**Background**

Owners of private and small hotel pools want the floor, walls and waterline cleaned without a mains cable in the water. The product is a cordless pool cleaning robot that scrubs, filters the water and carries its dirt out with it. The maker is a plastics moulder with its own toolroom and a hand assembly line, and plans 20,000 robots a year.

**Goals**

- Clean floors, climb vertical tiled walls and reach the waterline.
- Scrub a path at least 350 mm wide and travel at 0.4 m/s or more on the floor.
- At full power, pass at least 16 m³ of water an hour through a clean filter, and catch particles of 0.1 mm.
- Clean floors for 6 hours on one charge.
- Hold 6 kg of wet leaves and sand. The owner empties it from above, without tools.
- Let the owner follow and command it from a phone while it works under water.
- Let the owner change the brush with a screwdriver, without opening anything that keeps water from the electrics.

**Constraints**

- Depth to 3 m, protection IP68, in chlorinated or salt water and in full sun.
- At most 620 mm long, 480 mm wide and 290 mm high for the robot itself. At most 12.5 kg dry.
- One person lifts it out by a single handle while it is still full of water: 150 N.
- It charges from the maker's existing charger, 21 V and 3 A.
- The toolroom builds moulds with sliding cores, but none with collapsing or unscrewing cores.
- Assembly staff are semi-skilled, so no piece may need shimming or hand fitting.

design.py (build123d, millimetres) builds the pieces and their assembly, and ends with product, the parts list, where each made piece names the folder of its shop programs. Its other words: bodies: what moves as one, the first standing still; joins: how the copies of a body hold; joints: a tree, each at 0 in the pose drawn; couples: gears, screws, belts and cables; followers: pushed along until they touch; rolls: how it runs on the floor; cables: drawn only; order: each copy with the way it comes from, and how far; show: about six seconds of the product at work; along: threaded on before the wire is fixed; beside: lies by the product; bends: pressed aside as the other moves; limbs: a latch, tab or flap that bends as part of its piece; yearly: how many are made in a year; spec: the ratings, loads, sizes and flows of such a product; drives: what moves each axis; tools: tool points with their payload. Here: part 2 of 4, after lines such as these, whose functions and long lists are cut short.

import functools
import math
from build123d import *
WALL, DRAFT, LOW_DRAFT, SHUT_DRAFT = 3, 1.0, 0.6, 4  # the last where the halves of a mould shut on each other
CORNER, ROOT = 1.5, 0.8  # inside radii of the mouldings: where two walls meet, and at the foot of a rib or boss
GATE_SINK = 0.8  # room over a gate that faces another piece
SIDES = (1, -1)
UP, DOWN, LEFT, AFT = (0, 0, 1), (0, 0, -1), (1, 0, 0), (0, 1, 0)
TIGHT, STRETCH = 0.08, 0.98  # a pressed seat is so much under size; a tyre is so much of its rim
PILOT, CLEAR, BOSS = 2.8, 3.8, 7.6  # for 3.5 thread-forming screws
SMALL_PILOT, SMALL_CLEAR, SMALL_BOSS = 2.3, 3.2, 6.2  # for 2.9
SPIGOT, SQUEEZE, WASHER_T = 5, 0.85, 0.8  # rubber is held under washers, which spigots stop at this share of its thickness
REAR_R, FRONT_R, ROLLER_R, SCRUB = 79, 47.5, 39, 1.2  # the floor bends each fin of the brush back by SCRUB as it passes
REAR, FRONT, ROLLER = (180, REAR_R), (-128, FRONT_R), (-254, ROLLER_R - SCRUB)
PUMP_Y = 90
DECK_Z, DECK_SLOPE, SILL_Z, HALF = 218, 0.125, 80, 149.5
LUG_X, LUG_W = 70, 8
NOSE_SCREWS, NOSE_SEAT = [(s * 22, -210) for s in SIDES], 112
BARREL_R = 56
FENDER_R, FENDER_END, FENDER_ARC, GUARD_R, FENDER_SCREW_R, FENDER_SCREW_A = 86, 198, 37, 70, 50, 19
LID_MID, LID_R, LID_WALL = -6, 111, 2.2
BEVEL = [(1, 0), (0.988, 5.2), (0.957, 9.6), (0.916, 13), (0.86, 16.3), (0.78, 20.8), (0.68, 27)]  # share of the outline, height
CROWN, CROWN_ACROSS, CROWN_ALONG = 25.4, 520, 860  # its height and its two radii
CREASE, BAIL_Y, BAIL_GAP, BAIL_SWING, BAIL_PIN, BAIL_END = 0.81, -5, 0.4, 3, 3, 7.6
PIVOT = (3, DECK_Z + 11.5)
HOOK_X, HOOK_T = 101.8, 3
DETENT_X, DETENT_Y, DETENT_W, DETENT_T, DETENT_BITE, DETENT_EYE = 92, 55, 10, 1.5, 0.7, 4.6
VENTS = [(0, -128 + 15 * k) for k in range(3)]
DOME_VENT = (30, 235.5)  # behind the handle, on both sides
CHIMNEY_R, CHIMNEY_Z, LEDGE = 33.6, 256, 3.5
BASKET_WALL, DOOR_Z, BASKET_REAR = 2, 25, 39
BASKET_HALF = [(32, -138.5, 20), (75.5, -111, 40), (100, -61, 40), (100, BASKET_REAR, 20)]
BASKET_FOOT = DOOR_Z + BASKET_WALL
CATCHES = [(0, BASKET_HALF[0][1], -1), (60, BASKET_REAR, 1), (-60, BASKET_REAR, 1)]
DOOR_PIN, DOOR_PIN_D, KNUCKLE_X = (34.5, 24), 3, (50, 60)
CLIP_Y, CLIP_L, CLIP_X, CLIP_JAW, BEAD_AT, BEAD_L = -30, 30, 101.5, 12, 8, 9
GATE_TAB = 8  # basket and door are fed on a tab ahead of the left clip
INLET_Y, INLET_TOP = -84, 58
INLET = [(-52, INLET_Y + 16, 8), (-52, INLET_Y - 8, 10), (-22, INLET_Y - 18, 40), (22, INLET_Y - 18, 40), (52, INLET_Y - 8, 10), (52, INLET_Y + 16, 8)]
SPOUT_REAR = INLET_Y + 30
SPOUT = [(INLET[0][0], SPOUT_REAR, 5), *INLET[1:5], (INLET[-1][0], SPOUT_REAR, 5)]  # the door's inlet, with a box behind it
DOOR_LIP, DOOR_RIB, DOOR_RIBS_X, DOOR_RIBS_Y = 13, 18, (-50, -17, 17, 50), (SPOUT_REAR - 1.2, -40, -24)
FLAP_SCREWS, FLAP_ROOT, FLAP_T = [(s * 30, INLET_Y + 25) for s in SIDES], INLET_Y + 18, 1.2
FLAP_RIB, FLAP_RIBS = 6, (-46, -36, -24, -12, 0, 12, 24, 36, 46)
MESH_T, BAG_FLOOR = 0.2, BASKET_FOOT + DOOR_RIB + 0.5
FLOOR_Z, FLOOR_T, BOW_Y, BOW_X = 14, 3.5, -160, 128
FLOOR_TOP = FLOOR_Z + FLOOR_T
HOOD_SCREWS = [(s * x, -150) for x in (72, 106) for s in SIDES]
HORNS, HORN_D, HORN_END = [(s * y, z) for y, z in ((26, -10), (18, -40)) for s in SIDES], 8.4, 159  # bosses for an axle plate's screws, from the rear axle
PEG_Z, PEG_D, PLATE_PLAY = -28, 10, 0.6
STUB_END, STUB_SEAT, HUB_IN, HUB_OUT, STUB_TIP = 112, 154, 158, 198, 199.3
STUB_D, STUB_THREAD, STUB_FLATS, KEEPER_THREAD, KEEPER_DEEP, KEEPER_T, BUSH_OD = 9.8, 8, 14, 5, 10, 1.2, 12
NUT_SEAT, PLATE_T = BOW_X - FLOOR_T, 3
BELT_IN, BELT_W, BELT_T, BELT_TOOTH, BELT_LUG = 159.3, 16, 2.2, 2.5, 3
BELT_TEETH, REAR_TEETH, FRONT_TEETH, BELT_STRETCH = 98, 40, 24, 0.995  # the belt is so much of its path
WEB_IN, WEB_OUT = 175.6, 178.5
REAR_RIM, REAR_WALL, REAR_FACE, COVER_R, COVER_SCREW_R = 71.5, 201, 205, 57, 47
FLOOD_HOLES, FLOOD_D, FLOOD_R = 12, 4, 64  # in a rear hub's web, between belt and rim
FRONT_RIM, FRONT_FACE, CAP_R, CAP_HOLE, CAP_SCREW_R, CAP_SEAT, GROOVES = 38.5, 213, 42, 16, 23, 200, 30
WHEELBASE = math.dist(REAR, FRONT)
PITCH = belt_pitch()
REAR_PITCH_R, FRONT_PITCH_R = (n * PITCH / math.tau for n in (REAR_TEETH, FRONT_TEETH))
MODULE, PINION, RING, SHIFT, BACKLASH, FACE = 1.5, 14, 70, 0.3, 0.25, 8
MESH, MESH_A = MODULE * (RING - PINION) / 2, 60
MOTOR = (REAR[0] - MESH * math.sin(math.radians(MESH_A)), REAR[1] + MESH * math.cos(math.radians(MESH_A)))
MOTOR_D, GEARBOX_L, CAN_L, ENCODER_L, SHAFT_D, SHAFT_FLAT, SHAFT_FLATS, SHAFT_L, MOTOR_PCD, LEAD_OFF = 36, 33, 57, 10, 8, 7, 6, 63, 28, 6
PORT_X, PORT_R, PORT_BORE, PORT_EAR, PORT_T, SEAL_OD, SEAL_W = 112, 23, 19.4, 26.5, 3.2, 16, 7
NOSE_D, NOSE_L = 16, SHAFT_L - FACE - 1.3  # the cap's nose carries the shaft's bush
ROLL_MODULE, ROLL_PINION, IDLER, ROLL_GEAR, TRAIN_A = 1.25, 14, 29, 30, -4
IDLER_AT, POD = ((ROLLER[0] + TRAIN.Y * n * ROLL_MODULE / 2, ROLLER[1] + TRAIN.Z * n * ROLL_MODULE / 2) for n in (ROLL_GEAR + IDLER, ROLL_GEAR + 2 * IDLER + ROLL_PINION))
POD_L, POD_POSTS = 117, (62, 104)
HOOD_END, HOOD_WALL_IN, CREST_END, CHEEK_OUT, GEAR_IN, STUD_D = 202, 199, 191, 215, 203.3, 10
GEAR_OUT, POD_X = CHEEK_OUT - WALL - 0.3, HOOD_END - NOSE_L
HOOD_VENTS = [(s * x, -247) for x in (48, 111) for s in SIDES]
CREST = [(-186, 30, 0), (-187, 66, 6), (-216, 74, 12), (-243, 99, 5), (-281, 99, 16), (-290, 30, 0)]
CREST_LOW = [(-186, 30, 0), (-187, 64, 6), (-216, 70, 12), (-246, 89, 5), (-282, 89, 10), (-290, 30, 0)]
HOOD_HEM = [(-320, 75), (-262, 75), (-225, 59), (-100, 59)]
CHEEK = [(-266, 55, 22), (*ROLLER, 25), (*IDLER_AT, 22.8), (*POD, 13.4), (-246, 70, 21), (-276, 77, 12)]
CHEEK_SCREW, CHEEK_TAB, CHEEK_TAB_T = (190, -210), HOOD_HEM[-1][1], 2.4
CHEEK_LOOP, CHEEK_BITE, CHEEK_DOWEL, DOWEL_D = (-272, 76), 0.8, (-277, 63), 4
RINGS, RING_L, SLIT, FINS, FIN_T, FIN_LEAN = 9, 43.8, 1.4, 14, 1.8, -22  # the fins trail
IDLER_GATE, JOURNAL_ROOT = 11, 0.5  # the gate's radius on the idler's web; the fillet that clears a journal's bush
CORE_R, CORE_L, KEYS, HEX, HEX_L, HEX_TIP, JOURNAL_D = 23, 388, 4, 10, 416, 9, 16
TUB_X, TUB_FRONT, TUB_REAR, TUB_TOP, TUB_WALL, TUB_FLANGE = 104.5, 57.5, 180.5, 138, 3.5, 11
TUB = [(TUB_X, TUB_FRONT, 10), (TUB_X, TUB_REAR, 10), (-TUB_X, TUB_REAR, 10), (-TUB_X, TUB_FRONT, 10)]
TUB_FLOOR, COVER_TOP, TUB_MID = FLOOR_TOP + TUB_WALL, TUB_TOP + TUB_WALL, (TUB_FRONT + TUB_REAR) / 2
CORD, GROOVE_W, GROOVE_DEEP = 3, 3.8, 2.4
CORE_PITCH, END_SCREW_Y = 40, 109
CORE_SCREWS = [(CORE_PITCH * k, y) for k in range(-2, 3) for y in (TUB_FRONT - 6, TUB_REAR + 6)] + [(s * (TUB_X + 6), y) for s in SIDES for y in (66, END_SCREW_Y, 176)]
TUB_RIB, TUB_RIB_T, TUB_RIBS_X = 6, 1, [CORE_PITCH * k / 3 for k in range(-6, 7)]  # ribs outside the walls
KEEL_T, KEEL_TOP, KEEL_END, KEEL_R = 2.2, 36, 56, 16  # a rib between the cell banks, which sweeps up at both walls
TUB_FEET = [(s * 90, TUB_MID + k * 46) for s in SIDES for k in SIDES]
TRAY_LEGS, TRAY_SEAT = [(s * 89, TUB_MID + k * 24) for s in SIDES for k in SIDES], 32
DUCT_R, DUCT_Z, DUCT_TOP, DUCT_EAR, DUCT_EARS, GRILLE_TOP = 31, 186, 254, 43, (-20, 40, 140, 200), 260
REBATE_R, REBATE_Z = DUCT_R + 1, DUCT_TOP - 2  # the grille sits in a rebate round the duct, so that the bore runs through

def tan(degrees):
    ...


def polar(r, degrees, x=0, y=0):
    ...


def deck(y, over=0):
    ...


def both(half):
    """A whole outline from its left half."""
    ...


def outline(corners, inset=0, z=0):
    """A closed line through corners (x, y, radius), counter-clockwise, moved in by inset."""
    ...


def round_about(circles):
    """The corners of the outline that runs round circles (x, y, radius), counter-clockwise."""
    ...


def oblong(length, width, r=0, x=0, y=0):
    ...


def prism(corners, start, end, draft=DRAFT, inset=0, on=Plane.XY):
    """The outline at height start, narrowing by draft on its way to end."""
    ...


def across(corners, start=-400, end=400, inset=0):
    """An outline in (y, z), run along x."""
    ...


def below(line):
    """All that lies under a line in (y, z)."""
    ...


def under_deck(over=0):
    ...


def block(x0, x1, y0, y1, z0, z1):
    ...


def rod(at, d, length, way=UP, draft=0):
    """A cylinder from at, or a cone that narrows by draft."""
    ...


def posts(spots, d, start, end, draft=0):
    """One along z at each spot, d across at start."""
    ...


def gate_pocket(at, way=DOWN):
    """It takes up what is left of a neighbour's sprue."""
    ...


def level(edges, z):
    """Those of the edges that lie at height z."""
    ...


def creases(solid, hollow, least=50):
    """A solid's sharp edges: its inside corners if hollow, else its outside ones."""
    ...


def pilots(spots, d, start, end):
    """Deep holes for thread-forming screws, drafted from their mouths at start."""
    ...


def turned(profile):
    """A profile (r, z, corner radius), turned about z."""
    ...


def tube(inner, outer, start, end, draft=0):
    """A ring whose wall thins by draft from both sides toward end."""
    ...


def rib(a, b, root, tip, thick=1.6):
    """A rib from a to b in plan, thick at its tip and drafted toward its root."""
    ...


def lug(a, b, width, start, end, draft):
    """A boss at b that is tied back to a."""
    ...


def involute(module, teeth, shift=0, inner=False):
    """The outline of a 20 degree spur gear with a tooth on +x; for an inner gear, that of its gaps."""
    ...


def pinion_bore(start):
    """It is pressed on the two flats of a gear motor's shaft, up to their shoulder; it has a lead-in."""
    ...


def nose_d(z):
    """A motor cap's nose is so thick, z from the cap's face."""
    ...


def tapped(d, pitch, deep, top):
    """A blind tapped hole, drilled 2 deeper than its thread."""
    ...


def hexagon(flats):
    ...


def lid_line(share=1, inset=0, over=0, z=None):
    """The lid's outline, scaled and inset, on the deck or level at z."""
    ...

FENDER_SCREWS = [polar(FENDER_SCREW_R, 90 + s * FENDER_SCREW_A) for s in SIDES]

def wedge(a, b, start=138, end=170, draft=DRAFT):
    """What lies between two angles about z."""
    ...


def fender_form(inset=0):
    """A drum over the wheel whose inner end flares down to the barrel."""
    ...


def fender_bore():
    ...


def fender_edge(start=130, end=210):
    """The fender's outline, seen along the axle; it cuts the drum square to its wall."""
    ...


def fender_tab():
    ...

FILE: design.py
def make_fender():
    inner, plate = BARREL_R + 0.4, HALF + PLATE_T
    with BuildPart() as fender:
        add(fender_form())
        guards = [tube(GUARD_R - 3.2, GUARD_R - 0.8, 143, BELT_IN - 0.8, LOW_DRAFT) & wedge(a, a + 37) for a in (2, 141)]  # before and behind the pulley
        room = (fender_form(2.2) - guards).solid()
        add(room.fillet(ROOT, [e for e in creases(room, False) if 144 < e.center().Z < BELT_IN - 2 and e.length > 20]), mode=Mode.SUBTRACT)
        add(fender_edge(), mode=Mode.INTERSECT)
        add(turned([(inner - 1, 141), (inner + 2.6, 141.5), (inner + 2.4, plate), (inner - 1, plate)]) & fender_tab())
        add(fender_bore(), mode=Mode.SUBTRACT)
        add(tube(FENDER_SCREW_R - 5, inner + 1, HALF, plate) & fender_tab())  # tab on the barrel's end
        add(posts(FENDER_SCREWS, CLEAR, HALF - 1, plate + 1), mode=Mode.SUBTRACT)
    return fender.part


# ---------------------------------------------------------------- hood and roller
@functools.cache
def hood_form(inset=0):
    crest = [(-HOOD_END, CREST_LOW), (-CREST_END, CREST), (CREST_END, CREST), (HOOD_END, CREST_LOW)]
    hump = [(52, [(184, -230, 6), (181, -198, 12), (150, BOW_Y - 1, 6)]), (68 - inset / 2, [(168, -230, 6), (169, -196, 12), (146, BOW_Y - 1.5, 6)]), (SILL_Z + WALL - inset, [(127, -230, 6), (131, -196, 12), (125, BOW_Y - 2, 6)])]
    with BuildPart() as form:
        add(Solid.make_loft([Plane.YZ * outline(line, inset, x) for x, line in crest], ruled=True))
        add(Solid.make_loft([outline(both(half), inset * 1.2, z) for z, half in hump], ruled=True))
    return form.part


def hood_inside():
    """The room between the hood's end walls."""
    return prism(oblong(2 * HOOD_WALL_IN, 400, 0, 0, -230), -50, 160, LOW_DRAFT, -50 * tan(LOW_DRAFT))


def hood_mouth():
    """The hood is open toward the chassis."""
    return prism(oblong(242, 44, 0, 0, -153), SILL_Z, 30, -SHUT_DRAFT)


def lugs(inset=0):
    side = [(-262, 90 - inset * 3, 0), (-219, 76 - inset * 3, 0), (-220, 112, 4), (-230, 112, 6), (-262, 99, 0)]
    blades = [(across(side, inset=inset) & prism(oblong(LUG_W, 200, 0, s * LUG_X, -240), 114, 60, -DRAFT, inset)).solid() for s in SIDES]
    return blades if inset else [blade.fillet(2.5, [e for e in blade.edges() if e.center().Z > 90 and e.center().Y > -260 and abs(abs(e.center().X) - LUG_X) > 1]) for blade in blades]


POD_SCREWS = [(x, POD[0]) for x in POD_POSTS]
HOOD_GATE = (NOSE_SCREWS[0][0] - 7, NOSE_SCREWS[0][1], NOSE_SEAT)


def nose_posts(d, top, foot):
    """They carry the front shell's bosses; the left one is oblong, and takes the sprue beside its boss."""
    left, right = NOSE_SCREWS
    x = HOOD_GATE[0] + 2
    return [prism(oblong(left[0] - x + d, d, d / 2 - 0.1, (left[0] + x) / 2, left[1]), top, foot, -DRAFT), *posts([right], d, top, foot, -DRAFT)]


def make_hood():
    with BuildPart() as hood:
        add(hood_form())
        add(lugs())
        fillet([e for e in creases(hood.solid(), True, 10) if abs(e.center().X) < 180 and e.center().Z > 68], CORNER)  # the lugs' roots, and the valley between crest and hump
        lip = [prism(oblong(w, 3, 0, x, -283.8), 70, top, 2) for x, w, top in ((0, 2 * CREST_END, 78), (-88, 26, 80), (88, 26, 80))]  # stepped
        add(lip + nose_posts(11.5, NOSE_SEAT, SILL_Z))
        room = (hood_form(WALL) & hood_inside()).solid()
        add(room.fillet(CORNER, [e for e in room.edges() if abs(e.center().X) > HOOD_WALL_IN - 2]), mode=Mode.SUBTRACT)
        add([*lugs(WALL), *nose_posts(7.4, NOSE_SEAT - WALL, 70), hood_mouth()], mode=Mode.SUBTRACT)
        tongues = [prism(oblong(62, 24, 4, s * 90, -155), SILL_Z, SILL_Z + WALL, 0) for s in SIDES]  # on the chassis
        add(tongues + [rib((x, -205), (x, BOW_Y - 0.2), SILL_Z + 1, 62, 1.8) for x in (-116, -76, -30, 82, 116)])
        add(below(HOOD_HEM), mode=Mode.SUBTRACT)
        add(across(round_about(CHEEK), -HOOD_END, HOOD_END, 0.3) - hood_inside())  # end walls
        (x, y), (loop_y, loop_z) = CHEEK_SCREW, CHEEK_LOOP
        stud = rod((HOOD_END, *IDLER_AT), STUD_D - 0.1, CHEEK_OUT - WALL - HOOD_END - 0.3, LEFT, LOW_DRAFT)
        add([stud, *(rod((s * x, y, CHEEK_TAB), SMALL_BOSS, 20, UP, -DRAFT) & hood_form(WALL / 2) for s in SIDES)])  # and bosses for the cheeks' tabs
        holes = [rod((HOOD_END, *IDLER_AT), STUD_D - 4, 12, LEFT, -DRAFT), rod((HOOD_WALL_IN - 2, *POD), NOSE_D + 0.2, 6, LEFT)]
        holes += [Plane((0, *IDLER_AT), z_dir=LEFT) * tube(IDLER_GATE - 2.4, IDLER_GATE + 2.4, HOOD_END, HOOD_END - GATE_SINK, 30)]  # the idler's gate runs round in this groove
        for s in SIDES:
            holes += [rod((s * (HOOD_WALL_IN - 2), *at), d, 6, (s, 0, 0)) for at, d in ((ROLLER, JOURNAL_D + 2 - TIGHT), (CHEEK_DOWEL, DOWEL_D))]
            holes += [rod((s * HOOD_END, *ROLLER), JOURNAL_D + 2.6, 0.7, (-s, 0, 0), 30)]  # lead-in for the bush
            holes += [*pilots([(s * x, y)], SMALL_PILOT, CHEEK_TAB, CHEEK_TAB + 9), across(oblong(8.2, CHEEK_TAB_T + 0.8, 0, y, CHEEK_TAB - CHEEK_TAB_T / 2), s * (HOOD_WALL_IN - 2), s * (HOOD_END + 1))]  # pilot and window for the cheek's tab
            barb = [(s * at, loop_z + h) for at, h in ((HOOD_WALL_IN - 3, -CHEEK_BITE), (HOOD_WALL_IN, -CHEEK_BITE), (HOOD_END - 0.8, 0.4), (HOOD_WALL_IN - 3, 0.4))]
            holes += [across(oblong(9.8, 3, 0, loop_y, loop_z - 1.2), s * (HOOD_WALL_IN - 2), s * (HOOD_END + 1)) - prism(barb, -loop_y - 1.8, -loop_y + 1.8, 0, on=Plane.XZ)]  # window and barb for the cheek's loop
        holes += posts(HOOD_SCREWS + POD_SCREWS, CLEAR, SILL_Z - 1, SILL_Z + 4) + posts(NOSE_SCREWS, CLEAR, 100, NOSE_SEAT)
        holes += [prism(oblong(9, 2.4, 1.1, *at), 93, 100, 0) for at in HOOD_VENTS]  # the crest's air leaves here
        add(holes, mode=Mode.SUBTRACT)
    return hood.part


CHEEK_LATCH = HOOD_WALL_IN - CHEEK_LOOP[1] * tan(LOW_DRAFT) - 0.2


def loop_eye(top):
    y, z = CHEEK_LOOP
    return block(CHEEK_LATCH, HOOD_END - 0.4, y - 2.2, y + 2.2, z - 2, top)


@functools.cache
def make_left_cheek():
    """A dowel and a snap loop hold its front, and a tab its rear; the tab is screwed to the hood from below, behind the brush."""
    y, z = CHEEK_LOOP
    with BuildPart() as cheek:
        add(prism(round_about(CHEEK), HOOD_END, CHEEK_OUT, DRAFT, on=Plane.YZ))
        fillet(cheek.faces().sort_by(Axis.X)[-1].edges(), 3.5)
        room = prism(round_about(CHEEK), HOOD_END, CHEEK_OUT - WALL, DRAFT, 2.2, Plane.YZ)
        add(room.fillet(1.2, room.faces().sort_by(Axis.X)[-1].edges()), mode=Mode.SUBTRACT)
        add(prism(oblong(7.4, CHEEK_TAB_T - 0.14, 0, CHEEK_SCREW[1], CHEEK_TAB - CHEEK_TAB_T / 2), CHEEK_SCREW[0] - 4, CHEEK_OUT - 2, -LOW_DRAFT, on=Plane.YZ))
        add(posts([CHEEK_SCREW], SMALL_CLEAR, CHEEK_TAB - 4, CHEEK_TAB + 1), mode=Mode.SUBTRACT)
        add(prism(oblong(9, 1.4, 0, y, z - 0.7), CHEEK_LATCH - 3, CHEEK_OUT - 2, -LOW_DRAFT, on=Plane.YZ))
        add(rod((HOOD_WALL_IN, *CHEEK_DOWEL), DOWEL_D - 0.16, CHEEK_OUT - 2 - HOOD_WALL_IN, LEFT, -LOW_DRAFT))
        add([loop_eye(z + 1), gate_pocket((CHEEK_OUT - WALL, *ROLLER), LEFT)], mode=Mode.SUBTRACT)
    return cheek.part


def make_right_cheek():
    with BuildPart() as cheek:
        add(make_left_cheek())
        mirror(about=Plane.YZ, mode=Mode.REPLACE)
    return cheek.part


def make_brush_ring():
    with BuildPart() as ring:
        with BuildSketch(Plane.XY.offset(-RING_L / 2)):
            Circle(CORE_R + 3.5)
            Circle(CORE_R * STRETCH, mode=Mode.SUBTRACT)
            with PolarLocations(CORE_R, KEYS):
                Rectangle(4, 3.8)
        extrude(amount=RING_L)
        with BuildSketch(Plane.XY.offset((SLIT - RING_L) / 2)):
            with PolarLocations(CORE_R + 1.4, FINS):
                Rectangle(20, FIN_T, rotation=FIN_LEAN, align=(Align.MIN, Align.CENTER))
            Circle(ROLLER_R, mode=Mode.INTERSECT)
        extrude(amount=RING_L - SLIT)
        add(rod((0, 0, -RING_L / 2), 2 * CORE_R + 1, 2, UP, 30), mode=Mode.SUBTRACT)  # lead-in
    return ring.part


def roller_section():
    with BuildSketch() as section:
        Circle(CORE_R)
        Circle(CORE_R - 2.2, mode=Mode.SUBTRACT)
        Circle(HEX / 2 + 3)
        with PolarLocations(CORE_R / 2, KEYS):
            Rectangle(CORE_R - 4, 2)
        with PolarLocations(CORE_R - 2.6, KEYS):
            Rectangle(3.6, 8)
        with PolarLocations(CORE_R, KEYS):  # keyways for the brush rings
            Rectangle(4.4, 4, mode=Mode.SUBTRACT)
        RegularPolygon((HEX + 0.2) / 2, 6, major_radius=False, mode=Mode.SUBTRACT)
    return section.sketch


def make_roller_core():
    with BuildPart() as core:
        extrude(roller_section(), amount=CORE_L / 2, both=True)
    return core.part


def make_roller_shaft():
    with BuildPart() as shaft:
        with BuildSketch():
            RegularPolygon(HEX / 2, 6, major_radius=False)
        extrude(amount=HEX_L / 2, both=True)
        add(turned([(0, -HEX_L / 2), (HEX_TIP / 2, -HEX_L / 2), (HEX_TIP / 2 + 3 * tan(30), 3 - HEX_L / 2), (HEX_TIP / 2 + 3 * tan(30), HEX_L / 2 - 3), (HEX_TIP / 2, HEX_L / 2), (0, HEX_L / 2)]), mode=Mode.INTERSECT)  # lead-ins
    return shaft.part


def journal(fit=-TIGHT):
    """The hollow journal that runs in the hood's bush, and its hexagon socket for the shaft."""
    start, grip, r = CORE_L / 2 + 0.1, HEX_L / 2 - 7, JOURNAL_D / 2 - 0.06
    return turned([(0, start), (r - 0.6, start), (r - 0.09, start + 0.8), (r, GEAR_IN), (r, GEAR_OUT), (0, GEAR_OUT)]), prism(hexagon(HEX + fit), grip, HEX_L / 2 + 0.2, 0) + prism(hexagon(HEX + 0.1), grip, start, -DRAFT)


def make_roller_gear():
    hub, socket = journal()
    with BuildPart() as gear:
        extrude(Pos(0, 0, GEAR_IN) * involute(ROLL_MODULE, ROLL_GEAR, SHIFT), amount=FACE, dir=UP)
        add(tube(JOURNAL_D / 2 + 0.2, 15.4, GEAR_IN + FACE, GEAR_IN + WALL, DRAFT), mode=Mode.SUBTRACT)
        fillet(level(gear.edges(), GEAR_IN + WALL), CORNER)
        add(hub)
        fillet([e for e in level(gear.edges(), GEAR_IN) if e.is_closed], JOURNAL_ROOT)
        add(socket, mode=Mode.SUBTRACT)
    return gear.part


def make_roller_journal():
    """It slips on the shaft and the cheek keeps it there, so the brush comes out once both cheeks are off."""
    hub, socket = journal(0.1)
    with BuildPart() as end:
        add([hub, rod((0, 0, GEAR_IN), JOURNAL_D + 8, WALL)])
        fillet([e for e in end.edges().filter_by(GeomType.CIRCLE) if e.radius < JOURNAL_D / 2 and GEAR_IN - 0.1 < e.center().Z < GEAR_OUT - 1], JOURNAL_ROOT)
        add(socket, mode=Mode.SUBTRACT)
    return end.part


def make_idler():
    with BuildPart() as gear:
        extrude(Pos(0, 0, GEAR_IN) * involute(ROLL_MODULE, IDLER, -SHIFT), amount=FACE, dir=UP)
        add(tube(8.5, 14, GEAR_IN + FACE, GEAR_IN + WALL, DRAFT), mode=Mode.SUBTRACT)
        add(posts([(0, 0)], STUD_D + 6.6, HOOD_END + 0.2, GEAR_OUT))
        add(rod((IDLER_GATE, 0, HOOD_END + 0.2), 2.4, GEAR_IN - HOOD_END, UP, -20))  # the sprue is cut off here
        add(posts([(0, 0)], STUD_D + 2.4, HOOD_END, CHEEK_OUT, LOW_DRAFT), mode=Mode.SUBTRACT)
    return gear.part


def make_roller_pinion():
    with BuildPart() as gear:
        extrude(Pos(0, 0, GEAR_IN) * involute(ROLL_MODULE, ROLL_PINION, SHIFT), amount=FACE, dir=UP)
        add(pinion_bore(GEAR_IN), mode=Mode.SUBTRACT)
    return gear.part


# ---------------------------------------------------------------- wheels and belts
def pulley(teeth, pitch_r):
    """The toothed drum, with a groove on +x; it narrows away from the web."""
    tip = pitch_r - BELT_T / 2 - 0.05
    wires = []
    for z, less in ((HUB_IN, 0.2), (WEB_IN, 0)):
        steps = [(tip - less, -0.3), (tip - less - BELT_TOOTH - 0.1, -0.2), (tip - less - BELT_TOOTH - 0.1, 0.2), (tip - less, 0.3)]
        spots = [[Vector(*polar(r, (k + a + math.copysign(less / PITCH, a)) * 360 / teeth), z) for r, a in steps] for k in range(teeth)]
        edges = []
        for k, groove in enumerate(spots):
            edges += [Edge.make_line(a, b) for a, b in zip(groove, groove[1:])]
            edges.append(Edge.make_three_point_arc(groove[3], (*polar(tip - less, (k + 0.5) * 360 / teeth), z), spots[(k + 1) % teeth][0]))
        wires.append(Wire(edges))
    return Solid.make_loft(wires, ruled=True)


def nave():
    """The wheel's middle, bored for two flanged bushes."""
    r, lead, seat = (BUSH_OD - TIGHT) / 2, 0.4, 6.1
    return turned([(r + lead, HUB_IN), (r + 3, HUB_IN), (r + 3.3, WEB_IN), (r + 3, HUB_OUT), (r + lead, HUB_OUT), (r + 0.035, HUB_OUT - lead), (r, HUB_OUT - seat + 2.5), (r, HUB_OUT - seat), (r - 0.3, HUB_OUT - seat - 0.3),
                   (r - 0.5, WEB_IN), (r - 0.3, HUB_IN + seat + 0.3), (r, HUB_IN + seat), (r, HUB_IN + seat - 2.5), (r + 0.035, HUB_IN + lead)])


RING_BORE, FRONT_BORE = MODULE * (RING / 2 + SHIFT + 1.25) + 0.1, 30
COVER_SCREWS, COVER_GRIP = [polar(COVER_SCREW_R, 60 * k + 30) for k in range(6)], REAR_FACE - 9.5
CAP_SCREWS = [polar(CAP_SCREW_R, 120 * k) for k in range(3)]


def tyre_keys(count, inner, outer, top, play=0):
    """Notches in a rim's edge; the tyre's lugs lie in them."""
    return [prism(oblong(outer - inner, 8, 0, (inner + outer) / 2), top, top - 4 + play, 3, play).rotate(Axis.Z, 360 * (k + 0.5) / count) for k in range(count)]


def spoked(rim, web_r, rim_r, spokes):
    """A hub's web, nave and rim, and the ribs between them."""
    with BuildPart() as wheel:
        add(tube(BUSH_OD / 2 + 1, web_r, WEB_IN, WEB_OUT))
        add([rim, nave()])
        fillet([e for z in (WEB_IN, WEB_OUT) for e in level(wheel.edges(), z) if e.radius < rim_r - 1], CORNER)
        add([rib(polar(8, a), polar(rim_r - 1.5, a), WEB_OUT - 1, HUB_OUT - 4) for a in range(60, 420, 360 // spokes)])
        fillet([e for e in wheel.edges(Select.NEW) if e.center().Z < HUB_OUT - 4.1], ROOT)
    return wheel.part


def make_rear_hub():
    with BuildPart() as hub:
        add(spoked(tube(REAR_RIM - 3.2, REAR_RIM, WEB_IN, REAR_WALL, DRAFT), REAR_RIM - 1, REAR_RIM, 6))
        add(posts(COVER_SCREWS, SMALL_BOSS, REAR_FACE - 2, WEB_OUT - 1, -LOW_DRAFT))
        fillet(hub.edges(Select.NEW), ROOT)
        add(pilots(COVER_SCREWS, SMALL_PILOT, REAR_FACE, COVER_GRIP) + posts(COVER_SCREWS, 2.9, COVER_GRIP, WEB_IN, -LOW_DRAFT) + tyre_keys(6, REAR_RIM - 5, REAR_RIM + 2, REAR_WALL), mode=Mode.SUBTRACT)
        with PolarLocations(FLOOD_R, FLOOD_HOLES, 180 / FLOOD_HOLES):  # the hollow under the cover floods and drains through these
            add(rod((0, 0, WEB_OUT), FLOOD_D, WEB_OUT - WEB_IN, DOWN, DRAFT), mode=Mode.SUBTRACT)
        teeth = Solid.extrude(Pos(0, 0, WEB_IN) * involute(MODULE, RING, SHIFT, inner=True), (0, 0, -FACE))
        add(pulley(REAR_TEETH, REAR_PITCH_R) - rod((0, 0, WEB_IN - FACE + 0.4), 2 * RING_BORE, 12, DOWN, -DRAFT) - teeth)
    return hub.part


def make_front_hub():
    with BuildPart() as hub:
        add(pulley(FRONT_TEETH, FRONT_PITCH_R))
        add(rod((0, 0, WEB_IN), 2 * FRONT_BORE, 20, DOWN, -LOW_DRAFT), mode=Mode.SUBTRACT)
        add(spoked(tube(FRONT_RIM - 3, FRONT_RIM, WEB_OUT, FRONT_FACE, LOW_DRAFT), CAP_R - 0.5, FRONT_RIM, 3))
        fillet([e for e in level(hub.edges().filter_by(GeomType.CIRCLE), WEB_IN) if abs(e.radius - FRONT_BORE) < 0.1], ROOT)
        add(posts(CAP_SCREWS, 10.4, CAP_SEAT, WEB_OUT - 1, -DRAFT))
        fillet(hub.edges(Select.NEW), ROOT)
        add(posts(CAP_SCREWS, 6.4, CAP_SEAT - WALL, WEB_IN - 1, -DRAFT) + posts(CAP_SCREWS, SMALL_CLEAR, WEB_IN, CAP_SEAT), mode=Mode.SUBTRACT)
        add(tyre_keys(6, FRONT_RIM - 5, FRONT_RIM + 2, FRONT_FACE), mode=Mode.SUBTRACT)
    return hub.part


def belt_flange(bore, pitch_r):
    drum, rim, top = pitch_r - BELT_T / 2 - 0.1, pitch_r + BELT_T / 2 + BELT_LUG + 0.8, BELT_IN - 0.3
    with BuildPart() as flange:
        with BuildSketch(Plane.XZ):
            Polygon((bore, HUB_IN - 2), (rim, HUB_IN - 2), (rim, top - 0.6), (rim - 2, top), (drum, top), (drum, HUB_IN), (bore, HUB_IN), align=None)
        revolve(axis=Axis.Z)
    return flange.part


def make_rear_flange():
    return belt_flange(RING_BORE + 0.3, REAR_PITCH_R)


def make_front_flange():
    return belt_flange(FRONT_BORE - 2.5, FRONT_PITCH_R)


def make_rear_tyre():
    seat = REAR_RIM * STRETCH
    with BuildPart() as tyre:
        mouth = [(seat, WEB_OUT + 2, 0), (REAR_RIM + GATE_SINK, WEB_OUT - 0.5, 0), (REAR_RIM + GATE_SINK + 0.1, WEB_IN + 0.5, 0)]  # leads the hub in, and clears its gate
        add(turned([*mouth, (REAR_R, WEB_IN + 0.5, 1.5), (REAR_R - 0.5, REAR_FACE, 6), (COVER_R - 4, REAR_FACE, 0), (COVER_R - 4, REAR_WALL, 0), (seat - 0.43, REAR_WALL, 0)]))
        add(tyre_keys(6, REAR_RIM - 5, REAR_RIM + 2, REAR_WALL, 0.2))
    return tyre.part


def make_front_tyre():
    width, bands = FRONT_FACE - WEB_OUT, [(0, 2, 0), (0.09, 0, 0.35), (0.3, 0, 1.15), (0.5, 0, 0.4), (0.7, 0, 1.15), (0.89, 0, 0.4), (1, 2.6, 0)]
    wires = []
    for share, shoulder, twist in bands:  # herringbone grooves
        r, z, edges = FRONT_R - shoulder, WEB_OUT + share * width, []
        for k in range(GROOVES):
            a, b, c, d, e = (Vector(*polar(r - sink, (k + twist + step) * 360 / GROOVES), z) for step, sink in ((0, 0), (0.2, 1.3), (0.4, 0), (0.7, 0), (1, 0)))
            edges += [Edge.make_line(a, b), Edge.make_line(b, c), Edge.make_three_point_arc(c, d, e)]
        wires.append(Wire(edges))
    with BuildPart() as tyre:
        add(Solid.make_loft(wires, ruled=True))
        add(rod((0, 0, WEB_OUT), 2 * FRONT_RIM * STRETCH, width, UP, LOW_DRAFT), mode=Mode.SUBTRACT)
        add(tyre_keys(6, FRONT_RIM - 3.5, FRONT_RIM + 2, FRONT_FACE, 0.2))
    return tyre.part


def make_rear_cover():
    crown, thick = REAR_FACE + 5.5, 2.2
    with BuildPart() as cover:
        add(turned([(0, crown - thick, 0), (30, crown - thick, 150), (COVER_R - 3, REAR_FACE + 1.4, 0), (COVER_R - 2.6, REAR_FACE, 0), (COVER_R, REAR_FACE, 0), (COVER_R - 0.08, REAR_FACE + 3.3, 2), (30, crown, 150), (0, crown, 0)]))
        add(posts(COVER_SCREWS, 10.4, REAR_FACE - 2, REAR_FACE + 3, -DRAFT))
        add(posts(COVER_SCREWS, 6.4, REAR_FACE, crown, -12) + posts(COVER_SCREWS, SMALL_CLEAR, REAR_FACE - 3, crown), mode=Mode.SUBTRACT)
    return cover.part

def make_front_cover():
    face, well = FRONT_FACE + 2, CAP_SEAT + 3
    with BuildPart() as cover:
        add(turned([(CAP_HOLE - 0.3, well, 0), (CAP_HOLE + 1.5, well, 0), (CAP_HOLE + 2, FRONT_FACE, 0), (CAP_R, FRONT_FACE, 0), (CAP_R, face, 1.2), (CAP_HOLE, face, 1.2)]))
        add(posts(CAP_SCREWS, SMALL_BOSS, CAP_SEAT, FRONT_FACE, -DRAFT))
        fillet(level(creases(cover.solid(), True), FRONT_FACE), ROOT)
        add(pilots(CAP_SCREWS, SMALL_PILOT, CAP_SEAT, FRONT_FACE), mode=Mode.SUBTRACT)
    return cover.part


def belt_spot(run, out):
    """The point that lies out from the belt's pitch line, run along it from its rear end; the rear axle is the origin."""
    lean = math.asin((REAR_PITCH_R - FRONT_PITCH_R) / WHEELBASE)
    run = (run + BELT_TEETH * PITCH / 2) % (BELT_TEETH * PITCH) - BELT_TEETH * PITCH / 2
    past, span = abs(run) - REAR_PITCH_R * (math.pi / 2 + lean), WHEELBASE * math.cos(lean)
    if past < 0:
        x, y = polar(REAR_PITCH_R + out, math.degrees(abs(run) / REAR_PITCH_R))
    elif past < span:
        x, y = polar(past, 180 + math.degrees(lean), *polar(REAR_PITCH_R + out, 90 + math.degrees(lean)))
    else:
        x, y = polar(FRONT_PITCH_R + out, 90 + math.degrees(lean + (past - span) / FRONT_PITCH_R), -WHEELBASE)
    middle = (REAR_PITCH_R - FRONT_PITCH_R - WHEELBASE) / 2
    return middle + (x - middle) * BELT_STRETCH, math.copysign(y, run) * BELT_STRETCH


def belt_face(side, every, height, foot, tip):
    """The belt's outer or inner face as a solid: a lug or tooth at every so many pitches."""
    wires = []
    for z, less in ((-BELT_W / 2, 0), (BELT_W / 2, 0.16)):
        back, edges = BELT_T / 2 - less, []
        for run in (k * PITCH for k in range(0, BELT_TEETH, every)):
            steps = [(less - foot, back), (less - tip, back + height), (tip - less, back + height), (foot - less, back), (every * PITCH / 2, back), (every * PITCH + less - foot, back)]
            spots = [Vector(*belt_spot(run + a, side * out), z) for a, out in steps]
            edges += [Edge.make_line(a, b) for a, b in zip(spots[:3], spots[1:4])]
            straight = (spots[4] - (spots[3] + spots[5]) / 2).length < 0.01
            edges.append(Edge.make_line(spots[3], spots[5]) if straight else Edge.make_three_point_arc(*spots[3:]))
        wires.append(Wire(edges))
    return Solid.make_loft(wires, ruled=True)


def make_belt():
    """Of TPU, 55 Shore D, and shorter than its path: each run pulls 17 N. The front axle's slot takes up what it creeps."""
    with BuildPart() as belt:
        add(belt_face(1, 2, BELT_LUG, 3, 1.6))
        add(belt_face(-1, 1, BELT_TOOTH, 2.3, 1.4), mode=Mode.SUBTRACT)
    return belt.part


STUB_COLLAR, STUB_FACE = 16.4, HUB_IN - 1.3
STUB_PROFILE = [(0, STUB_END), (STUB_THREAD / 2 - 0.8, STUB_END), (STUB_THREAD / 2, STUB_END + 0.8), (STUB_THREAD / 2, STUB_SEAT), (STUB_COLLAR / 2, STUB_SEAT), (STUB_COLLAR / 2, STUB_FACE),
                (STUB_D / 2, STUB_FACE), (STUB_D / 2, STUB_TIP - 0.5), (STUB_D / 2 - 0.5, STUB_TIP), (0, STUB_TIP)]
STUB_THREAD_L, STUB_PITCH, KEEPER_PITCH = 16, 1.25, 0.8


def make_stub_axle():
    with BuildPart() as stub:
        with BuildSketch(Plane.XZ):
            Polygon(*STUB_PROFILE, align=None)
        revolve(axis=Axis.Z)
        add(prism(hexagon(STUB_FLATS), STUB_END, STUB_TIP, 0), mode=Mode.INTERSECT)  # a spanner holds the collar while the nut is tightened
        add(tapped(KEEPER_THREAD, KEEPER_PITCH, KEEPER_DEEP, STUB_TIP), mode=Mode.SUBTRACT)
    return stub.part


def make_axle_post():
    with BuildPart() as post:
        add(rod((0, 0, BOW_X), 26, STUB_SEAT - BOW_X, UP, DRAFT))
        add(tube(6.8, 10.4, BOW_X, STUB_SEAT - 3, DRAFT), mode=Mode.SUBTRACT)
        add(posts([(0, 0)], STUB_THREAD + 0.1, STUB_SEAT, BOW_X, -LOW_DRAFT), mode=Mode.SUBTRACT)
    return post.part


MOTOR_HOLES = [polar(MESH, 90 + s * MESH_A) for s in SIDES]


def make_axle_plate():
    """It is piloted on the motor cap's nose, which keeps the gears in mesh; its peg carries the chassis, and four screws take the wheel's overhang. One plate serves both sides."""
    face, top, pilot, hat = HALF + PLATE_T, HORN_END + WALL, HALF + 6.5, HORN_D + 2 * PLATE_PLAY + 0.4
    with BuildPart() as plate:
        add(rod((0, 0, HALF), 2 * BARREL_R, PLATE_T))
        add(prism(oblong(53, 30, 3, 0, FENDER_SCREW_R + 4), HALF, face, 0), mode=Mode.SUBTRACT)  # the fender's tab lies here
        add(posts([(0, 0)], 15.4, NUT_SEAT, HALF + 1, -LOW_DRAFT) + posts([(0, 0)], 26, STUB_SEAT, HALF, -DRAFT) + [tube(11.6, 14, HALF + 1, top - 1, LOW_DRAFT)])
        add(posts(MOTOR_HOLES, NOSE_D + 5.4, pilot, HALF, -DRAFT) + posts(HORNS, hat + 4.4, top, HALF, -DRAFT))
        add([rib(polar(13, math.degrees(math.atan2(y, x))), (x, y), HALF + 1, top - 1, 2) for x, y in HORNS])
        fillet(level(creases(plate.solid(), True), face), ROOT)
        add(prism([(4, NUT_SEAT + 2), (36, HALF - 1), (36, HALF + 1), (4, HALF + 1)], -20, 20, 0, on=Plane.YZ) & rib((0, 0), (0, 50), HALF + 1, NUT_SEAT, 2))
        add(Pos(0, PEG_Z) * turned([(0, HALF - 6), (PEG_D / 2 - 0.6, HALF - 6), (PEG_D / 2 - 0.05, HALF - 5), (PEG_D / 2, HALF), (0, HALF)]))
        add(posts([(0, PEG_Z)], PEG_D - 5, face, HALF - 3.5, DRAFT) + posts(HORNS, hat, HALF, HORN_END, DRAFT) + posts(HORNS, 4.2 + 2 * PLATE_PLAY, HORN_END, top), mode=Mode.SUBTRACT)
        add(posts(MOTOR_HOLES, nose_d(HALF - PORT_X) + 0.1, HALF, pilot, LOW_DRAFT) + posts(MOTOR_HOLES, NOSE_D + 1.6, HALF, HALF + 1.2, 30), mode=Mode.SUBTRACT)
        add(posts([(0, 0)], STUB_THREAD + 0.1, STUB_SEAT, STUB_END, -LOW_DRAFT), mode=Mode.SUBTRACT)
    return plate.part


PINION_TOP = PORT_X + SHAFT_L


def make_drive_pinion():
    """The wheel's web keeps it on the shaft, and it keeps the shaft's bush in."""
    with BuildPart() as pinion:
        extrude(Pos(0, 0, PINION_TOP) * involute(MODULE, PINION, SHIFT), amount=FACE, dir=DOWN)
        add([pinion_bore(PINION_TOP - FACE), *posts([(s * 6.5, 0) for s in SIDES], 2, PINION_TOP, PINION_TOP - 6, DRAFT)], mode=Mode.SUBTRACT)  # cored where the flats leave it thick
    return pinion.part


# ---------------------------------------------------------------- lid and basket
@functools.cache
def dome(inset=0):
    wires, axis = [], Axis((0, 0, CROWN - CROWN_ALONG), LEFT)
    for k, (share, high) in enumerate(BEVEL):
        a, b = BEVEL[max(k - 1, 0)], BEVEL[min(k + 1, len(BEVEL) - 1)]
        steep = math.atan2(b[1] - a[1], (a[0] - b[0]) * LID_R)
        wires.append(lid_line(share, inset * math.sin(steep), high - inset * (math.cos(steep) if k else 0.5)))
    with BuildPart() as crown:
        with BuildSketch(Plane.XZ):
            with BuildLine():
                arc = CenterArc((0, CROWN - inset - CROWN_ACROSS), CROWN_ACROSS, 75, 30)
                Polyline(arc @ 1, ((arc @ 1).X, -60), ((arc @ 0).X, -60), arc @ 0)
            make_face()
        revolve(axis=axis, revolution_arc=24)
    return Solid.make_loft(wires) & Plane((0, LID_MID - 3, deck(LID_MID - 3)), LEFT, (0, -DECK_SLOPE, 1)) * crown.part.rotate(axis, -12)


def within_bail(grow, lean, swing):
    """The lid's middle and its chimney, round which the handle lies."""
    middle = Solid.make_loft([lid_line(CREASE, grow - 0.6 * lean, -6), lid_line(CREASE, grow + 0.6 * lean, 34)], ruled=True)
    chimney = rod((0, PUMP_Y, 215), 2 * (CHIMNEY_R + LID_WALL + 0.3 + 0.3 * lean - grow), 60, UP, LOW_DRAFT * lean)
    return Pos(0, swing) * middle, Pos(0, swing) * chimney


def bail_room(grow=0, lean=1, swing=0):
    """Where the handle lies in the lid, grown toward the lid's inside; lean is the way that its walls are drafted, swing the room that it needs to rise."""
    start = [(BAIL_Y - grow + (z - DECK_Z) * tan(-2), z) for z in (190, 290)]
    middle, chimney = within_bail(grow, lean, swing)
    return across([start[0], (200, 190), (200, 290), start[1]]) - middle - chimney - under_deck(LID_WALL - grow * 1.5)


@functools.cache
def lid_form(inset=0):
    mound = turned([(0, 240, 0), (50 - inset, 240, 0), (50 - inset, 245 - inset, 0), (39.6 - inset / 2, 250.5 - inset, 10), (CHIMNEY_R + 2.6 - inset / 2, CHIMNEY_Z - inset, 0), (0, CHIMNEY_Z - inset, 0)])
    return dome(inset) + Pos(0, PUMP_Y) * mound - bail_room(inset)


def basket_form(inset=0, top=250, foot=BASKET_FOOT):
    return prism(both(BASKET_HALF), top, foot, LOW_DRAFT, inset + (DECK_Z - top) * tan(LOW_DRAFT))


def catch_windows(reach=3):
    return [block(x - 4, x + 4, y - s * 0.1, y + s * reach, deck(y) - 12, deck(y) - 7) for x, y, s in CATCHES]


def along_deck(profile, s, width):
    """A profile (x, height over the deck) at the detent on side s."""
    return Solid.make_loft([Wire.make_polygon([(s * x, y, deck(y, h)) for x, h in profile]) for y in (DETENT_Y - width / 2, DETENT_Y + width / 2)], ruled=True)


def detent_eye(s, reach):
    return along_deck([(DETENT_X - DETENT_T - 0.3, 0.1), (reach, 0.1), (reach, LID_WALL + 0.3), (DETENT_X - DETENT_T - 0.3, LID_WALL + 0.3)], s, DETENT_EYE)


def make_lid():
    with BuildPart() as lid:
        add(lid_form())
        fillet([e for e in creases(lid.solid(), True) if e.center().Z < 240], ROOT)
        room = lid_form(LID_WALL).solid()
        add(room.fillet(5, [e for e in creases(room, True, 5) if e.length > 100 and e.center().Z > 240]), mode=Mode.SUBTRACT)  # blended at the mound's foot
        seat = prism(both(BASKET_HALF), 195, 260, -LOW_DRAFT, 0.4) - prism(both(BASKET_HALF), 195, 260, LOW_DRAFT, 1.4)
        tabs = [prism(oblong(16, 1.3, 0, x, y + s * 1.15), deck(y) - 15, 260, -0.5) for x, y, s in CATCHES]
        webs = [prism(oblong(15, 2, 0, x, y - s * 0.2), 195, 260, -0.5) for x, y, s in CATCHES]
        add((seat - under_deck()) & lid_form(LID_WALL / 2))  # rib that meets the basket's rim
        roots = [e for e in creases(lid.solid(), True, 35) if e.center().Z > deck(e.center().Y, LID_WALL + 0.1)]
        fillet([e for e in roots if e.center().Y < BAIL_Y - 3 or (0 < e.center().Y < PUMP_Y and e.center().Z < 250)], ROOT)
        fins = []
        for x, y, s in CATCHES:  # a fin keeps the basket's wall in each catch
            wall = y - s * (BASKET_WALL + 0.4 + (DECK_Z - deck(y)) * tan(LOW_DRAFT))
            fins += [rib((x, wall), (x, y - s * 7), 260, deck(y) - 5, 1.2) + (rib((x, y - s), (x, y - s * 6), 260, deck(y) - 5, 1.2) - under_deck())]
        add([(Part() + tabs + webs + fins - under_deck()) & lid_form(LID_WALL / 2), (Part() + tabs + fins) & under_deck(0.5)])
        holes = [*posts(VENTS, 2, 215, 240), *catch_windows(), rod((0, PUMP_Y, 220), 2 * CHIMNEY_R + 0.8, 45, UP, LOW_DRAFT)]
        for s in SIDES:
            holes += [block(s * (HOOK_X - 0.6), s * (HOOK_X + HOOK_T + 0.6), BAIL_Y + 0.6, 24, 210, 230)]  # slot for the hook
            edge, nose, ramp = DETENT_X + 0.15, DETENT_X - DETENT_BITE, DETENT_BITE + 0.15
            barb = along_deck([(edge + 1, 0), (edge, 0), (nose, ramp), (nose, LID_WALL - ramp), (edge, LID_WALL), (edge + 1, LID_WALL)], s, DETENT_EYE - 1.6)
            holes += [block(s * (DETENT_X - DETENT_T - 1.3), s * edge, DETENT_Y - DETENT_W / 2 - 1.5, DETENT_Y + DETENT_W / 2 + 1.5, 215, 235) - barb]  # slot and barb for the detent
            holes += [rod((s * 85, *PIVOT), BAIL_PIN + 0.2, 6, (s, 0, 0)), rod((s * 83.5, *DOME_VENT), 2, 7, (s, 0, 0))]  # the pivot, and a vent for the dome's air
        add(holes, mode=Mode.SUBTRACT)
    return lid.part


BAIL_PIN_X, BAIL_PIN_L = 86, 16


def detent(s):
    """A tongue whose eye clicks over a barb of the lid and holds the handle down; both ramps are 45 degrees."""
    x = DETENT_X
    side = [(x - DETENT_T, -2.5), (x - 0.6, -2.5), (x, -1.6), (x + 0.25, 22), (x - DETENT_T - 0.25, 22)]
    return (along_deck(side, s, 2 * DETENT_W) & prism(oblong(20, DETENT_W, 0, s * x, DETENT_Y), deck(DETENT_Y, -5), 260, -LOW_DRAFT)) - detent_eye(s, x + 1)


def make_basket_handle():
    y, z = PIVOT
    hook = [(y - 5, z - 18.5, 1), (y + 7, z - 18.5, 3), (y + 7.5, z + 8, 0), (y, z + 8, 0), (y, z - 15, 0), (y - 5, z - 15, 0)]
    pocket = [(y - 5.6, 200), (200, 200), (200, 300), (y - 1, 300), (y - 1, z + 5.4), (y - 5, z + 1)]
    knuckle = rod((-130, y, z), 2 * BAIL_END, 260, LEFT)
    with BuildPart() as handle:
        add(dome() & bail_room(-BAIL_GAP, 1, BAIL_SWING))
        middle, chimney = (form.moved(Pos(0, 0, -6)) for form in within_bail(-BAIL_GAP - 2, -1, BAIL_SWING))
        room = ((dome(2) & block(-200, 200, BAIL_Y - 3, 200, 200, 300)) - middle - chimney).solid()
        add(room.fillet(1, [e for e in creases(room, False) if e.center().Z > deck(e.center().Y, 9) and e.center().Y > y]) & across(pocket), mode=Mode.SUBTRACT)
        add(block(-120, 120, -20, y, 200, 260) - knuckle, mode=Mode.SUBTRACT)
        hooks = [(across(hook) + knuckle) & prism(oblong(HOOK_T, 40, 0, s * (HOOK_X + HOOK_T / 2)), z - 18.5, 260, -LOW_DRAFT) for s in SIDES]  # they lock the basket in while the handle lies down
        latches = Part() + hooks + [detent(s) for s in SIDES]
        add([latches & dome(1), latches & under_deck(1)])
        boss = across([(y - 2.9, z - 2.9, 2.8), (y + 2.9, z - 2.9, 2.8), (y + 3.1, z + 14, 0), (y - 3.1, z + 14, 0)], -HOOK_X - 1, HOOK_X + 1)
        add(boss & dome(1) & bail_room(-BAIL_GAP - 1, 1, BAIL_SWING))  # round the pins
        add([rod((s * BAIL_PIN_X, y, z), BAIL_PIN - 0.04, 30, (s, 0, 0)) for s in SIDES], mode=Mode.SUBTRACT)
    return handle.part


def basket_windows(reach=115):
    """The windows, by the way they open."""
    rows = [(38, 108), (114, 184)]
    return {**{(s, 0, 0): [block(s * x, s * reach, y0, y1, *row) for x, y0, y1 in ((72, -99, -72), (93, -52, -20), (93, -14, 18)) for row in rows] for s in SIDES},
            (0, -1, 0): [block(x0, x1, -y, -reach - 30, *row) for y, x0, x1 in ((130, -26, 26), (108, 38, 66), (108, -66, -38)) for row in rows],
            (0, 1, 0): [block(x, x + 48, BASKET_REAR - 6, reach, *row) for x in (-78, -24, 30) for row in rows]}


def gate_tab(z):
    return block(97, CLIP_X, CLIP_Y - CLIP_L / 2, CLIP_Y - CLIP_L / 2 - GATE_TAB, z, z + BASKET_WALL)


def make_basket():
    """A frame that is moulded over its screen."""
    (y, z), barb = DOOR_PIN, 1.3
    with BuildPart() as basket:
        add(basket_form() & under_deck())
        add(basket_form(BASKET_WALL, foot=0), mode=Mode.SUBTRACT)
        add([make_screen(), *(w for group in basket_windows().values() for w in group)], mode=Mode.SUBTRACT)
        barbs = [across([(at - s, deck(at) - 11.9), (at + s * barb, deck(at) - 11.9), (at + s * barb, deck(at) - 11), (at - s * 0.6, deck(at) - 7.4), (at - s, deck(at) - 7.4)][::s], x - 3.7, x + 3.7) for x, at, s in CATCHES]  # for the lid's catches
        ledges = [block(s * 97, s * CLIP_X, CLIP_Y - CLIP_L / 2, CLIP_Y + CLIP_L / 2, BASKET_FOOT, BASKET_FOOT + 5.4) for s in SIDES]  # ledge and guide for a door clip
        knuckles = [across([(y - 2.8, BASKET_FOOT + 3, 0), (y - 3, z - 3, 2.5), (y + 3, z - 3, 2.5), (y + 1.6, BASKET_FOOT + 3, 0)], s * KNUCKLE_X[1], s * (KNUCKLE_X[1] + 3)) for s in SIDES]
        add([*barbs, *ledges, *knuckles, gate_tab(BASKET_FOOT)])
        add([block(s * 98.2, s * CLIP_X, CLIP_Y - CLIP_L / 2 + 2.8, CLIP_Y + CLIP_L / 2 - 2.8, BASKET_FOOT + 2, BASKET_FOOT + 3.8) for s in SIDES], mode=Mode.SUBTRACT)
        add(rod((-70, y, z), DOOR_PIN_D - TIGHT, 140, LEFT), mode=Mode.SUBTRACT)
    return basket.part


def door_lip(inset=0, top=BASKET_FOOT + DOOR_LIP):
    """The outside of the lip that enters the basket, or its inside; it leans in, so that it swings clear."""
    half = [*BASKET_HALF[:-1], (BASKET_HALF[-1][0], DOOR_PIN[0] - 1, BASKET_HALF[-1][2])]
    return prism(both(half), BASKET_FOOT, top, -LOW_DRAFT if inset else 4, (DECK_Z - BASKET_FOOT) * tan(LOW_DRAFT) + BASKET_WALL + 0.25 + inset)


def make_door():
    """A ribbed tray, whose lip overlaps the basket's wall all round."""
    (y, z), top = DOOR_PIN, BASKET_FOOT + DOOR_RIB
    with BuildPart() as door:
        add(basket_form(0, BASKET_FOOT, DOOR_Z) & block(-120, 120, -160, y + 0.8, 0, 60))
        add(gate_tab(DOOR_Z))
        for s in SIDES:
            add(block(s * 97, s * CLIP_X, CLIP_Y - CLIP_L / 2, CLIP_Y + CLIP_L / 2, DOOR_Z, BASKET_FOOT))
            add(prism(oblong(2.6, BEAD_L, 0, s * (CLIP_X + 0.1 - BEAD_AT), CLIP_Y), DOOR_Z, DOOR_Z - 0.65, 45))  # bead for the clip's window
            add(block(s * (KNUCKLE_X[1] - 0.3), s * (KNUCKLE_X[1] + 3.3), y - 4.6, y + 5, 0, 60), mode=Mode.SUBTRACT)
            add(across([(y - 6, BASKET_FOOT, 0), (y - 2.8, z - 2.8, 2), (y + 2.8, z - 2.8, 2.7), (y + 2.8, z + 0.1, 0), (y + 0.8, z + 2.7, 0), (y - 1, BASKET_FOOT, 0)], s * (KNUCKLE_X[1] - 3.3), s * (KNUCKLE_X[1] - 0.3)))
        add(block(-120, 120, y - 0.2, y + 5, z + 1, 60) - rod((-130, y, z), 5.7, 260, LEFT), mode=Mode.SUBTRACT)
        add(door_lip() - door_lip(2.4))
        ribs = [rib((x, SPOUT_REAR - 1), (x, y), BASKET_FOOT, top, 1.3) for x in DOOR_RIBS_X] + [rib((x, -140), (x, INLET_Y), BASKET_FOOT, top, 1.3) for x in (-30, 0, 30)]
        ribs += [rib((-100, at), (100, at), BASKET_FOOT, top, 1.5) for at in DOOR_RIBS_Y]
        add((Part() + ribs) & door_lip(top=top))
        add(prism(SPOUT, DOOR_Z, INLET_TOP))
        add(prism(oblong(99, 12.4, 2, 0, SPOUT_REAR - 8.6), INLET_TOP, BASKET_FOOT, LOW_DRAFT, 0.2) - prism(INLET, DOOR_Z, INLET_TOP), mode=Mode.SUBTRACT)
        add(prism(INLET, DOOR_Z, INLET_TOP, inset=BASKET_WALL), mode=Mode.SUBTRACT)
        add(posts(FLAP_SCREWS, SMALL_BOSS, INLET_TOP, DOOR_Z + 1, -LOW_DRAFT))
        add(posts(FLAP_SCREWS, SPIGOT, INLET_TOP, INLET_TOP + SQUEEZE * FLAP_T))
        add(pilots(FLAP_SCREWS, SMALL_PILOT, INLET_TOP + FLAP_T, INLET_TOP - 11) + posts(FLAP_SCREWS, 3, INLET_TOP - 12, DOOR_Z, -LOW_DRAFT), mode=Mode.SUBTRACT)
        add(rod((-110, y, z), DOOR_PIN_D + 0.25, 220, LEFT), mode=Mode.SUBTRACT)
    return door.part


def make_flap():
    """Its ribs span the inlet, so that the water in a full basket can't push it through; it bends at its plain root."""
    with BuildPart() as flap:
        add(prism(SPOUT, 0, FLAP_T, 0, 0.45))
        add([rib((x, INLET_Y - 20), (x, FLAP_ROOT - 2), FLAP_T, FLAP_T + FLAP_RIB, 2.4) & prism(INLET, FLAP_T, FLAP_T + FLAP_RIB, 20, 0.7) for x in FLAP_RIBS])
        add(posts(FLAP_SCREWS, SPIGOT + 0.2, 0, FLAP_T), mode=Mode.SUBTRACT)
    return flap.part


def make_door_clip():
    """A C that holds the door to the basket; the window in its long jaw clicks over the door's bead."""
    half, reach, thick = BASKET_WALL - 0.05, 3.2, 1.6
    with BuildPart() as clip:
        with BuildSketch():
            Polygon((thick, half + thick), (-reach, half + thick - 0.05), (-reach, half + 0.55), (1 - reach, half), (0, half), (0, -half), (1 - reach, -half), (1.2 - CLIP_JAW, -half - 0.09),
                    (-CLIP_JAW, -half - 0.65), (-CLIP_JAW, 0.13 - half - thick), (thick, -half - thick), align=None)
        extrude(amount=CLIP_L, both=True)
        add(prism(oblong(20, CLIP_L - 6), thick, -CLIP_JAW, LOW_DRAFT, on=Plane.YZ), mode=Mode.INTERSECT)
        add(block(-BEAD_AT - 1.4, 1.5 - BEAD_AT, 0, -6, -BEAD_L / 2 - 0.6, BEAD_L / 2 + 0.6), mode=Mode.SUBTRACT)
    return clip.part


def make_screen():
    with BuildPart() as cloth:
        add(basket_form(BASKET_WALL - MESH_T, 190, 33))
        add(basket_form(BASKET_WALL, 191, 32), mode=Mode.SUBTRACT)
    return cloth.part


def make_filter_bag():
    """Its floor lies over the door's ribs, and an elastic collar hugs the spout; it lifts out at the top with its dirt."""
    with BuildPart() as bag:
        add(basket_form(BASKET_WALL + 0.1, 191, BAG_FLOOR))
        add(basket_form(BASKET_WALL + 0.1 + MESH_T, 192, BAG_FLOOR + MESH_T), mode=Mode.SUBTRACT)
        add(basket_form(BASKET_WALL - 0.3, 194, 190.2) - basket_form(BASKET_WALL + 1.2, 195, 189))  # hoop that springs into the basket
        add(prism(SPOUT, BAG_FLOOR, BAG_FLOOR + 5, DRAFT, -0.2))
        add(prism(SPOUT, DOOR_Z, INLET_TOP), mode=Mode.SUBTRACT)
    return bag.part


def make_duct():
    r = DUCT_R
    with BuildPart() as duct:
        add(turned([(r + 5.5, DUCT_Z, 0), (r + 8, DUCT_Z, 0), (r + 8, DUCT_Z + 2, 0), (r + 2.8, DUCT_Z + 8, 6), (r + 2.1, REBATE_Z, 0), (REBATE_R, REBATE_Z, 0), (REBATE_R - 0.1, DUCT_TOP, 0), (r - 0.1, DUCT_TOP, 0), (r + 0.55, DUCT_Z + 6.5, 8)]))
        with BuildSketch(Plane.XY.offset(DUCT_Z)):
            for a in DUCT_EARS:
                with Locations(polar(DUCT_EAR - 1, a)):
                    RectangleRounded(10.6, 9, 2, rotation=a)
                with Locations(polar(DUCT_EAR, a)):
                    Circle(CLEAR / 2, mode=Mode.SUBTRACT)
        extrude(amount=WALL)
    return duct.part


def make_grille():
    r, foot = DUCT_R, GRILLE_TOP - 4.5
    with BuildPart() as grille:
        add(turned([(r - 0.1, foot, 0), (r, DUCT_TOP, 0), (REBATE_R, DUCT_TOP, 0), (REBATE_R + 0.1, REBATE_Z, 0), (r + 2.1, REBATE_Z, 0), (r + 1.9, GRILLE_TOP - 1, 1.2), (r, GRILLE_TOP - 1, 0)]))
        add([tube(a - 0.7, a + 0.7, foot, GRILLE_TOP, DRAFT) for a in (3, 12.5, 22)])
        add([prism(oblong(r - 2.5, 1.4, 0, r / 2 + 1.7), foot, GRILLE_TOP).rotate(Axis.Z, 45 * k) for k in range(8)])
    return grille.part


# ---------------------------------------------------------------- sealed core, pod and pump
PORT_EARS = [polar(PORT_EAR, a) for a in (90, 210, 330)]
MOTOR_SCREWS = [polar(MOTOR_PCD / 2, 45 + 90 * k) for k in range(4)]
PORTS = [Plane((s * PORT_X, *MOTOR), (0, -s, 0), (s, 0, 0)) for s in SIDES]  # one ear points down
POD_PORT = Plane((POD_X, *POD), AFT, LEFT)


def port_neck(length, draft):
    """The round neck that a motor cap seals on, with its three screw bosses."""
    return rod((0, 0, 0), 2 * PORT_R, length, DOWN, draft) + [lug((x * 0.75, y * 0.75), (x, y), SMALL_BOSS - 0.4, 0, -length, draft) for x, y in PORT_EARS]


def tub_form(inset=0):
    form = prism(TUB, TUB_TOP, FLOOR_TOP + inset, LOW_DRAFT, inset)
    return form.fillet(CORNER, level(form.edges(), FLOOR_TOP + inset)) if inset else form


def gasket_line(inset=0, z=0):
    return outline(TUB, inset - 0.6, z)


def make_core_tub():
    """Its ribs and keel hold the walls and floor off the cells under the water's pressure, and tie the flange's bosses to the walls."""
    spans = [((x, TUB_FRONT - TUB_RIB), (x, TUB_REAR + TUB_RIB)) for x in TUB_RIBS_X] + [[(s * (TUB_X + TUB_RIB), END_SCREW_Y) for s in SIDES]]
    fore, aft = TUB_FRONT + TUB_WALL, TUB_REAR - TUB_WALL
    over = [(fore + 2.5, KEEL_END, 0), (fore + 7, KEEL_TOP, KEEL_R), (aft - 7, KEEL_TOP, KEEL_R), (aft - 2.5, KEEL_END, 0)]
    with BuildPart() as tub:
        add(tub_form())
        add(prism(TUB, TUB_TOP, TUB_TOP - 4, DRAFT, -TUB_FLANGE))
        fillet(level(tub.edges(Select.NEW), TUB_TOP - 4), CORNER)
        add([rib(a, b, TUB_TOP - 3, FLOOR_TOP, TUB_RIB_T) for a, b in spans])
        fillet(tub.edges(Select.NEW), ROOT)
        add(posts(CORE_SCREWS, BOSS - 1, TUB_TOP - 13, TUB_TOP - 1, -DRAFT))
        add([port * port_neck(10, -DRAFT) for port in PORTS])
        fillet(tub.edges(Select.NEW), ROOT)
        add(tub_form(TUB_WALL), mode=Mode.SUBTRACT)
        add(rib((0, fore), (0, aft), TUB_FLOOR - 1, KEEL_END, KEEL_T) - across(over, -KEEL_T, KEEL_T))
        fillet(tub.edges(Select.NEW), ROOT)
        bore = turned([(0, -14), (PORT_BORE - 0.3, -14), (PORT_BORE - 0.1, -0.3), (PORT_BORE + 0.2, 0), (0, 0)])
        add([port * hole for port in PORTS for hole in (bore, *pilots(PORT_EARS, SMALL_PILOT, 0, -8.5))], mode=Mode.SUBTRACT)
        add(prism(TUB, TUB_TOP, TUB_TOP - GROOVE_DEEP, 0, -0.6 - GROOVE_W / 2) - prism(TUB, TUB_TOP, TUB_TOP - GROOVE_DEEP, 0, GROOVE_W / 2 - 0.6), mode=Mode.SUBTRACT)  # gasket groove
        add(posts(TUB_FEET + TRAY_LEGS, BOSS, TRAY_SEAT, TUB_FLOOR - 1, -DRAFT))
        add(pilots(CORE_SCREWS, PILOT, TUB_TOP, TUB_TOP - 11.5) + pilots(TUB_FEET, PILOT, FLOOR_TOP, TRAY_SEAT - 2.5) + pilots(TRAY_LEGS, PILOT, TRAY_SEAT, TUB_FLOOR), mode=Mode.SUBTRACT)
    return tub.part


def make_core_gasket():
    path = gasket_line()
    with BuildPart() as gasket:
        with BuildSketch(Plane(path @ 0, z_dir=path % 0)):
            Circle(CORD / 2)
        sweep(path=path)
    return gasket.part
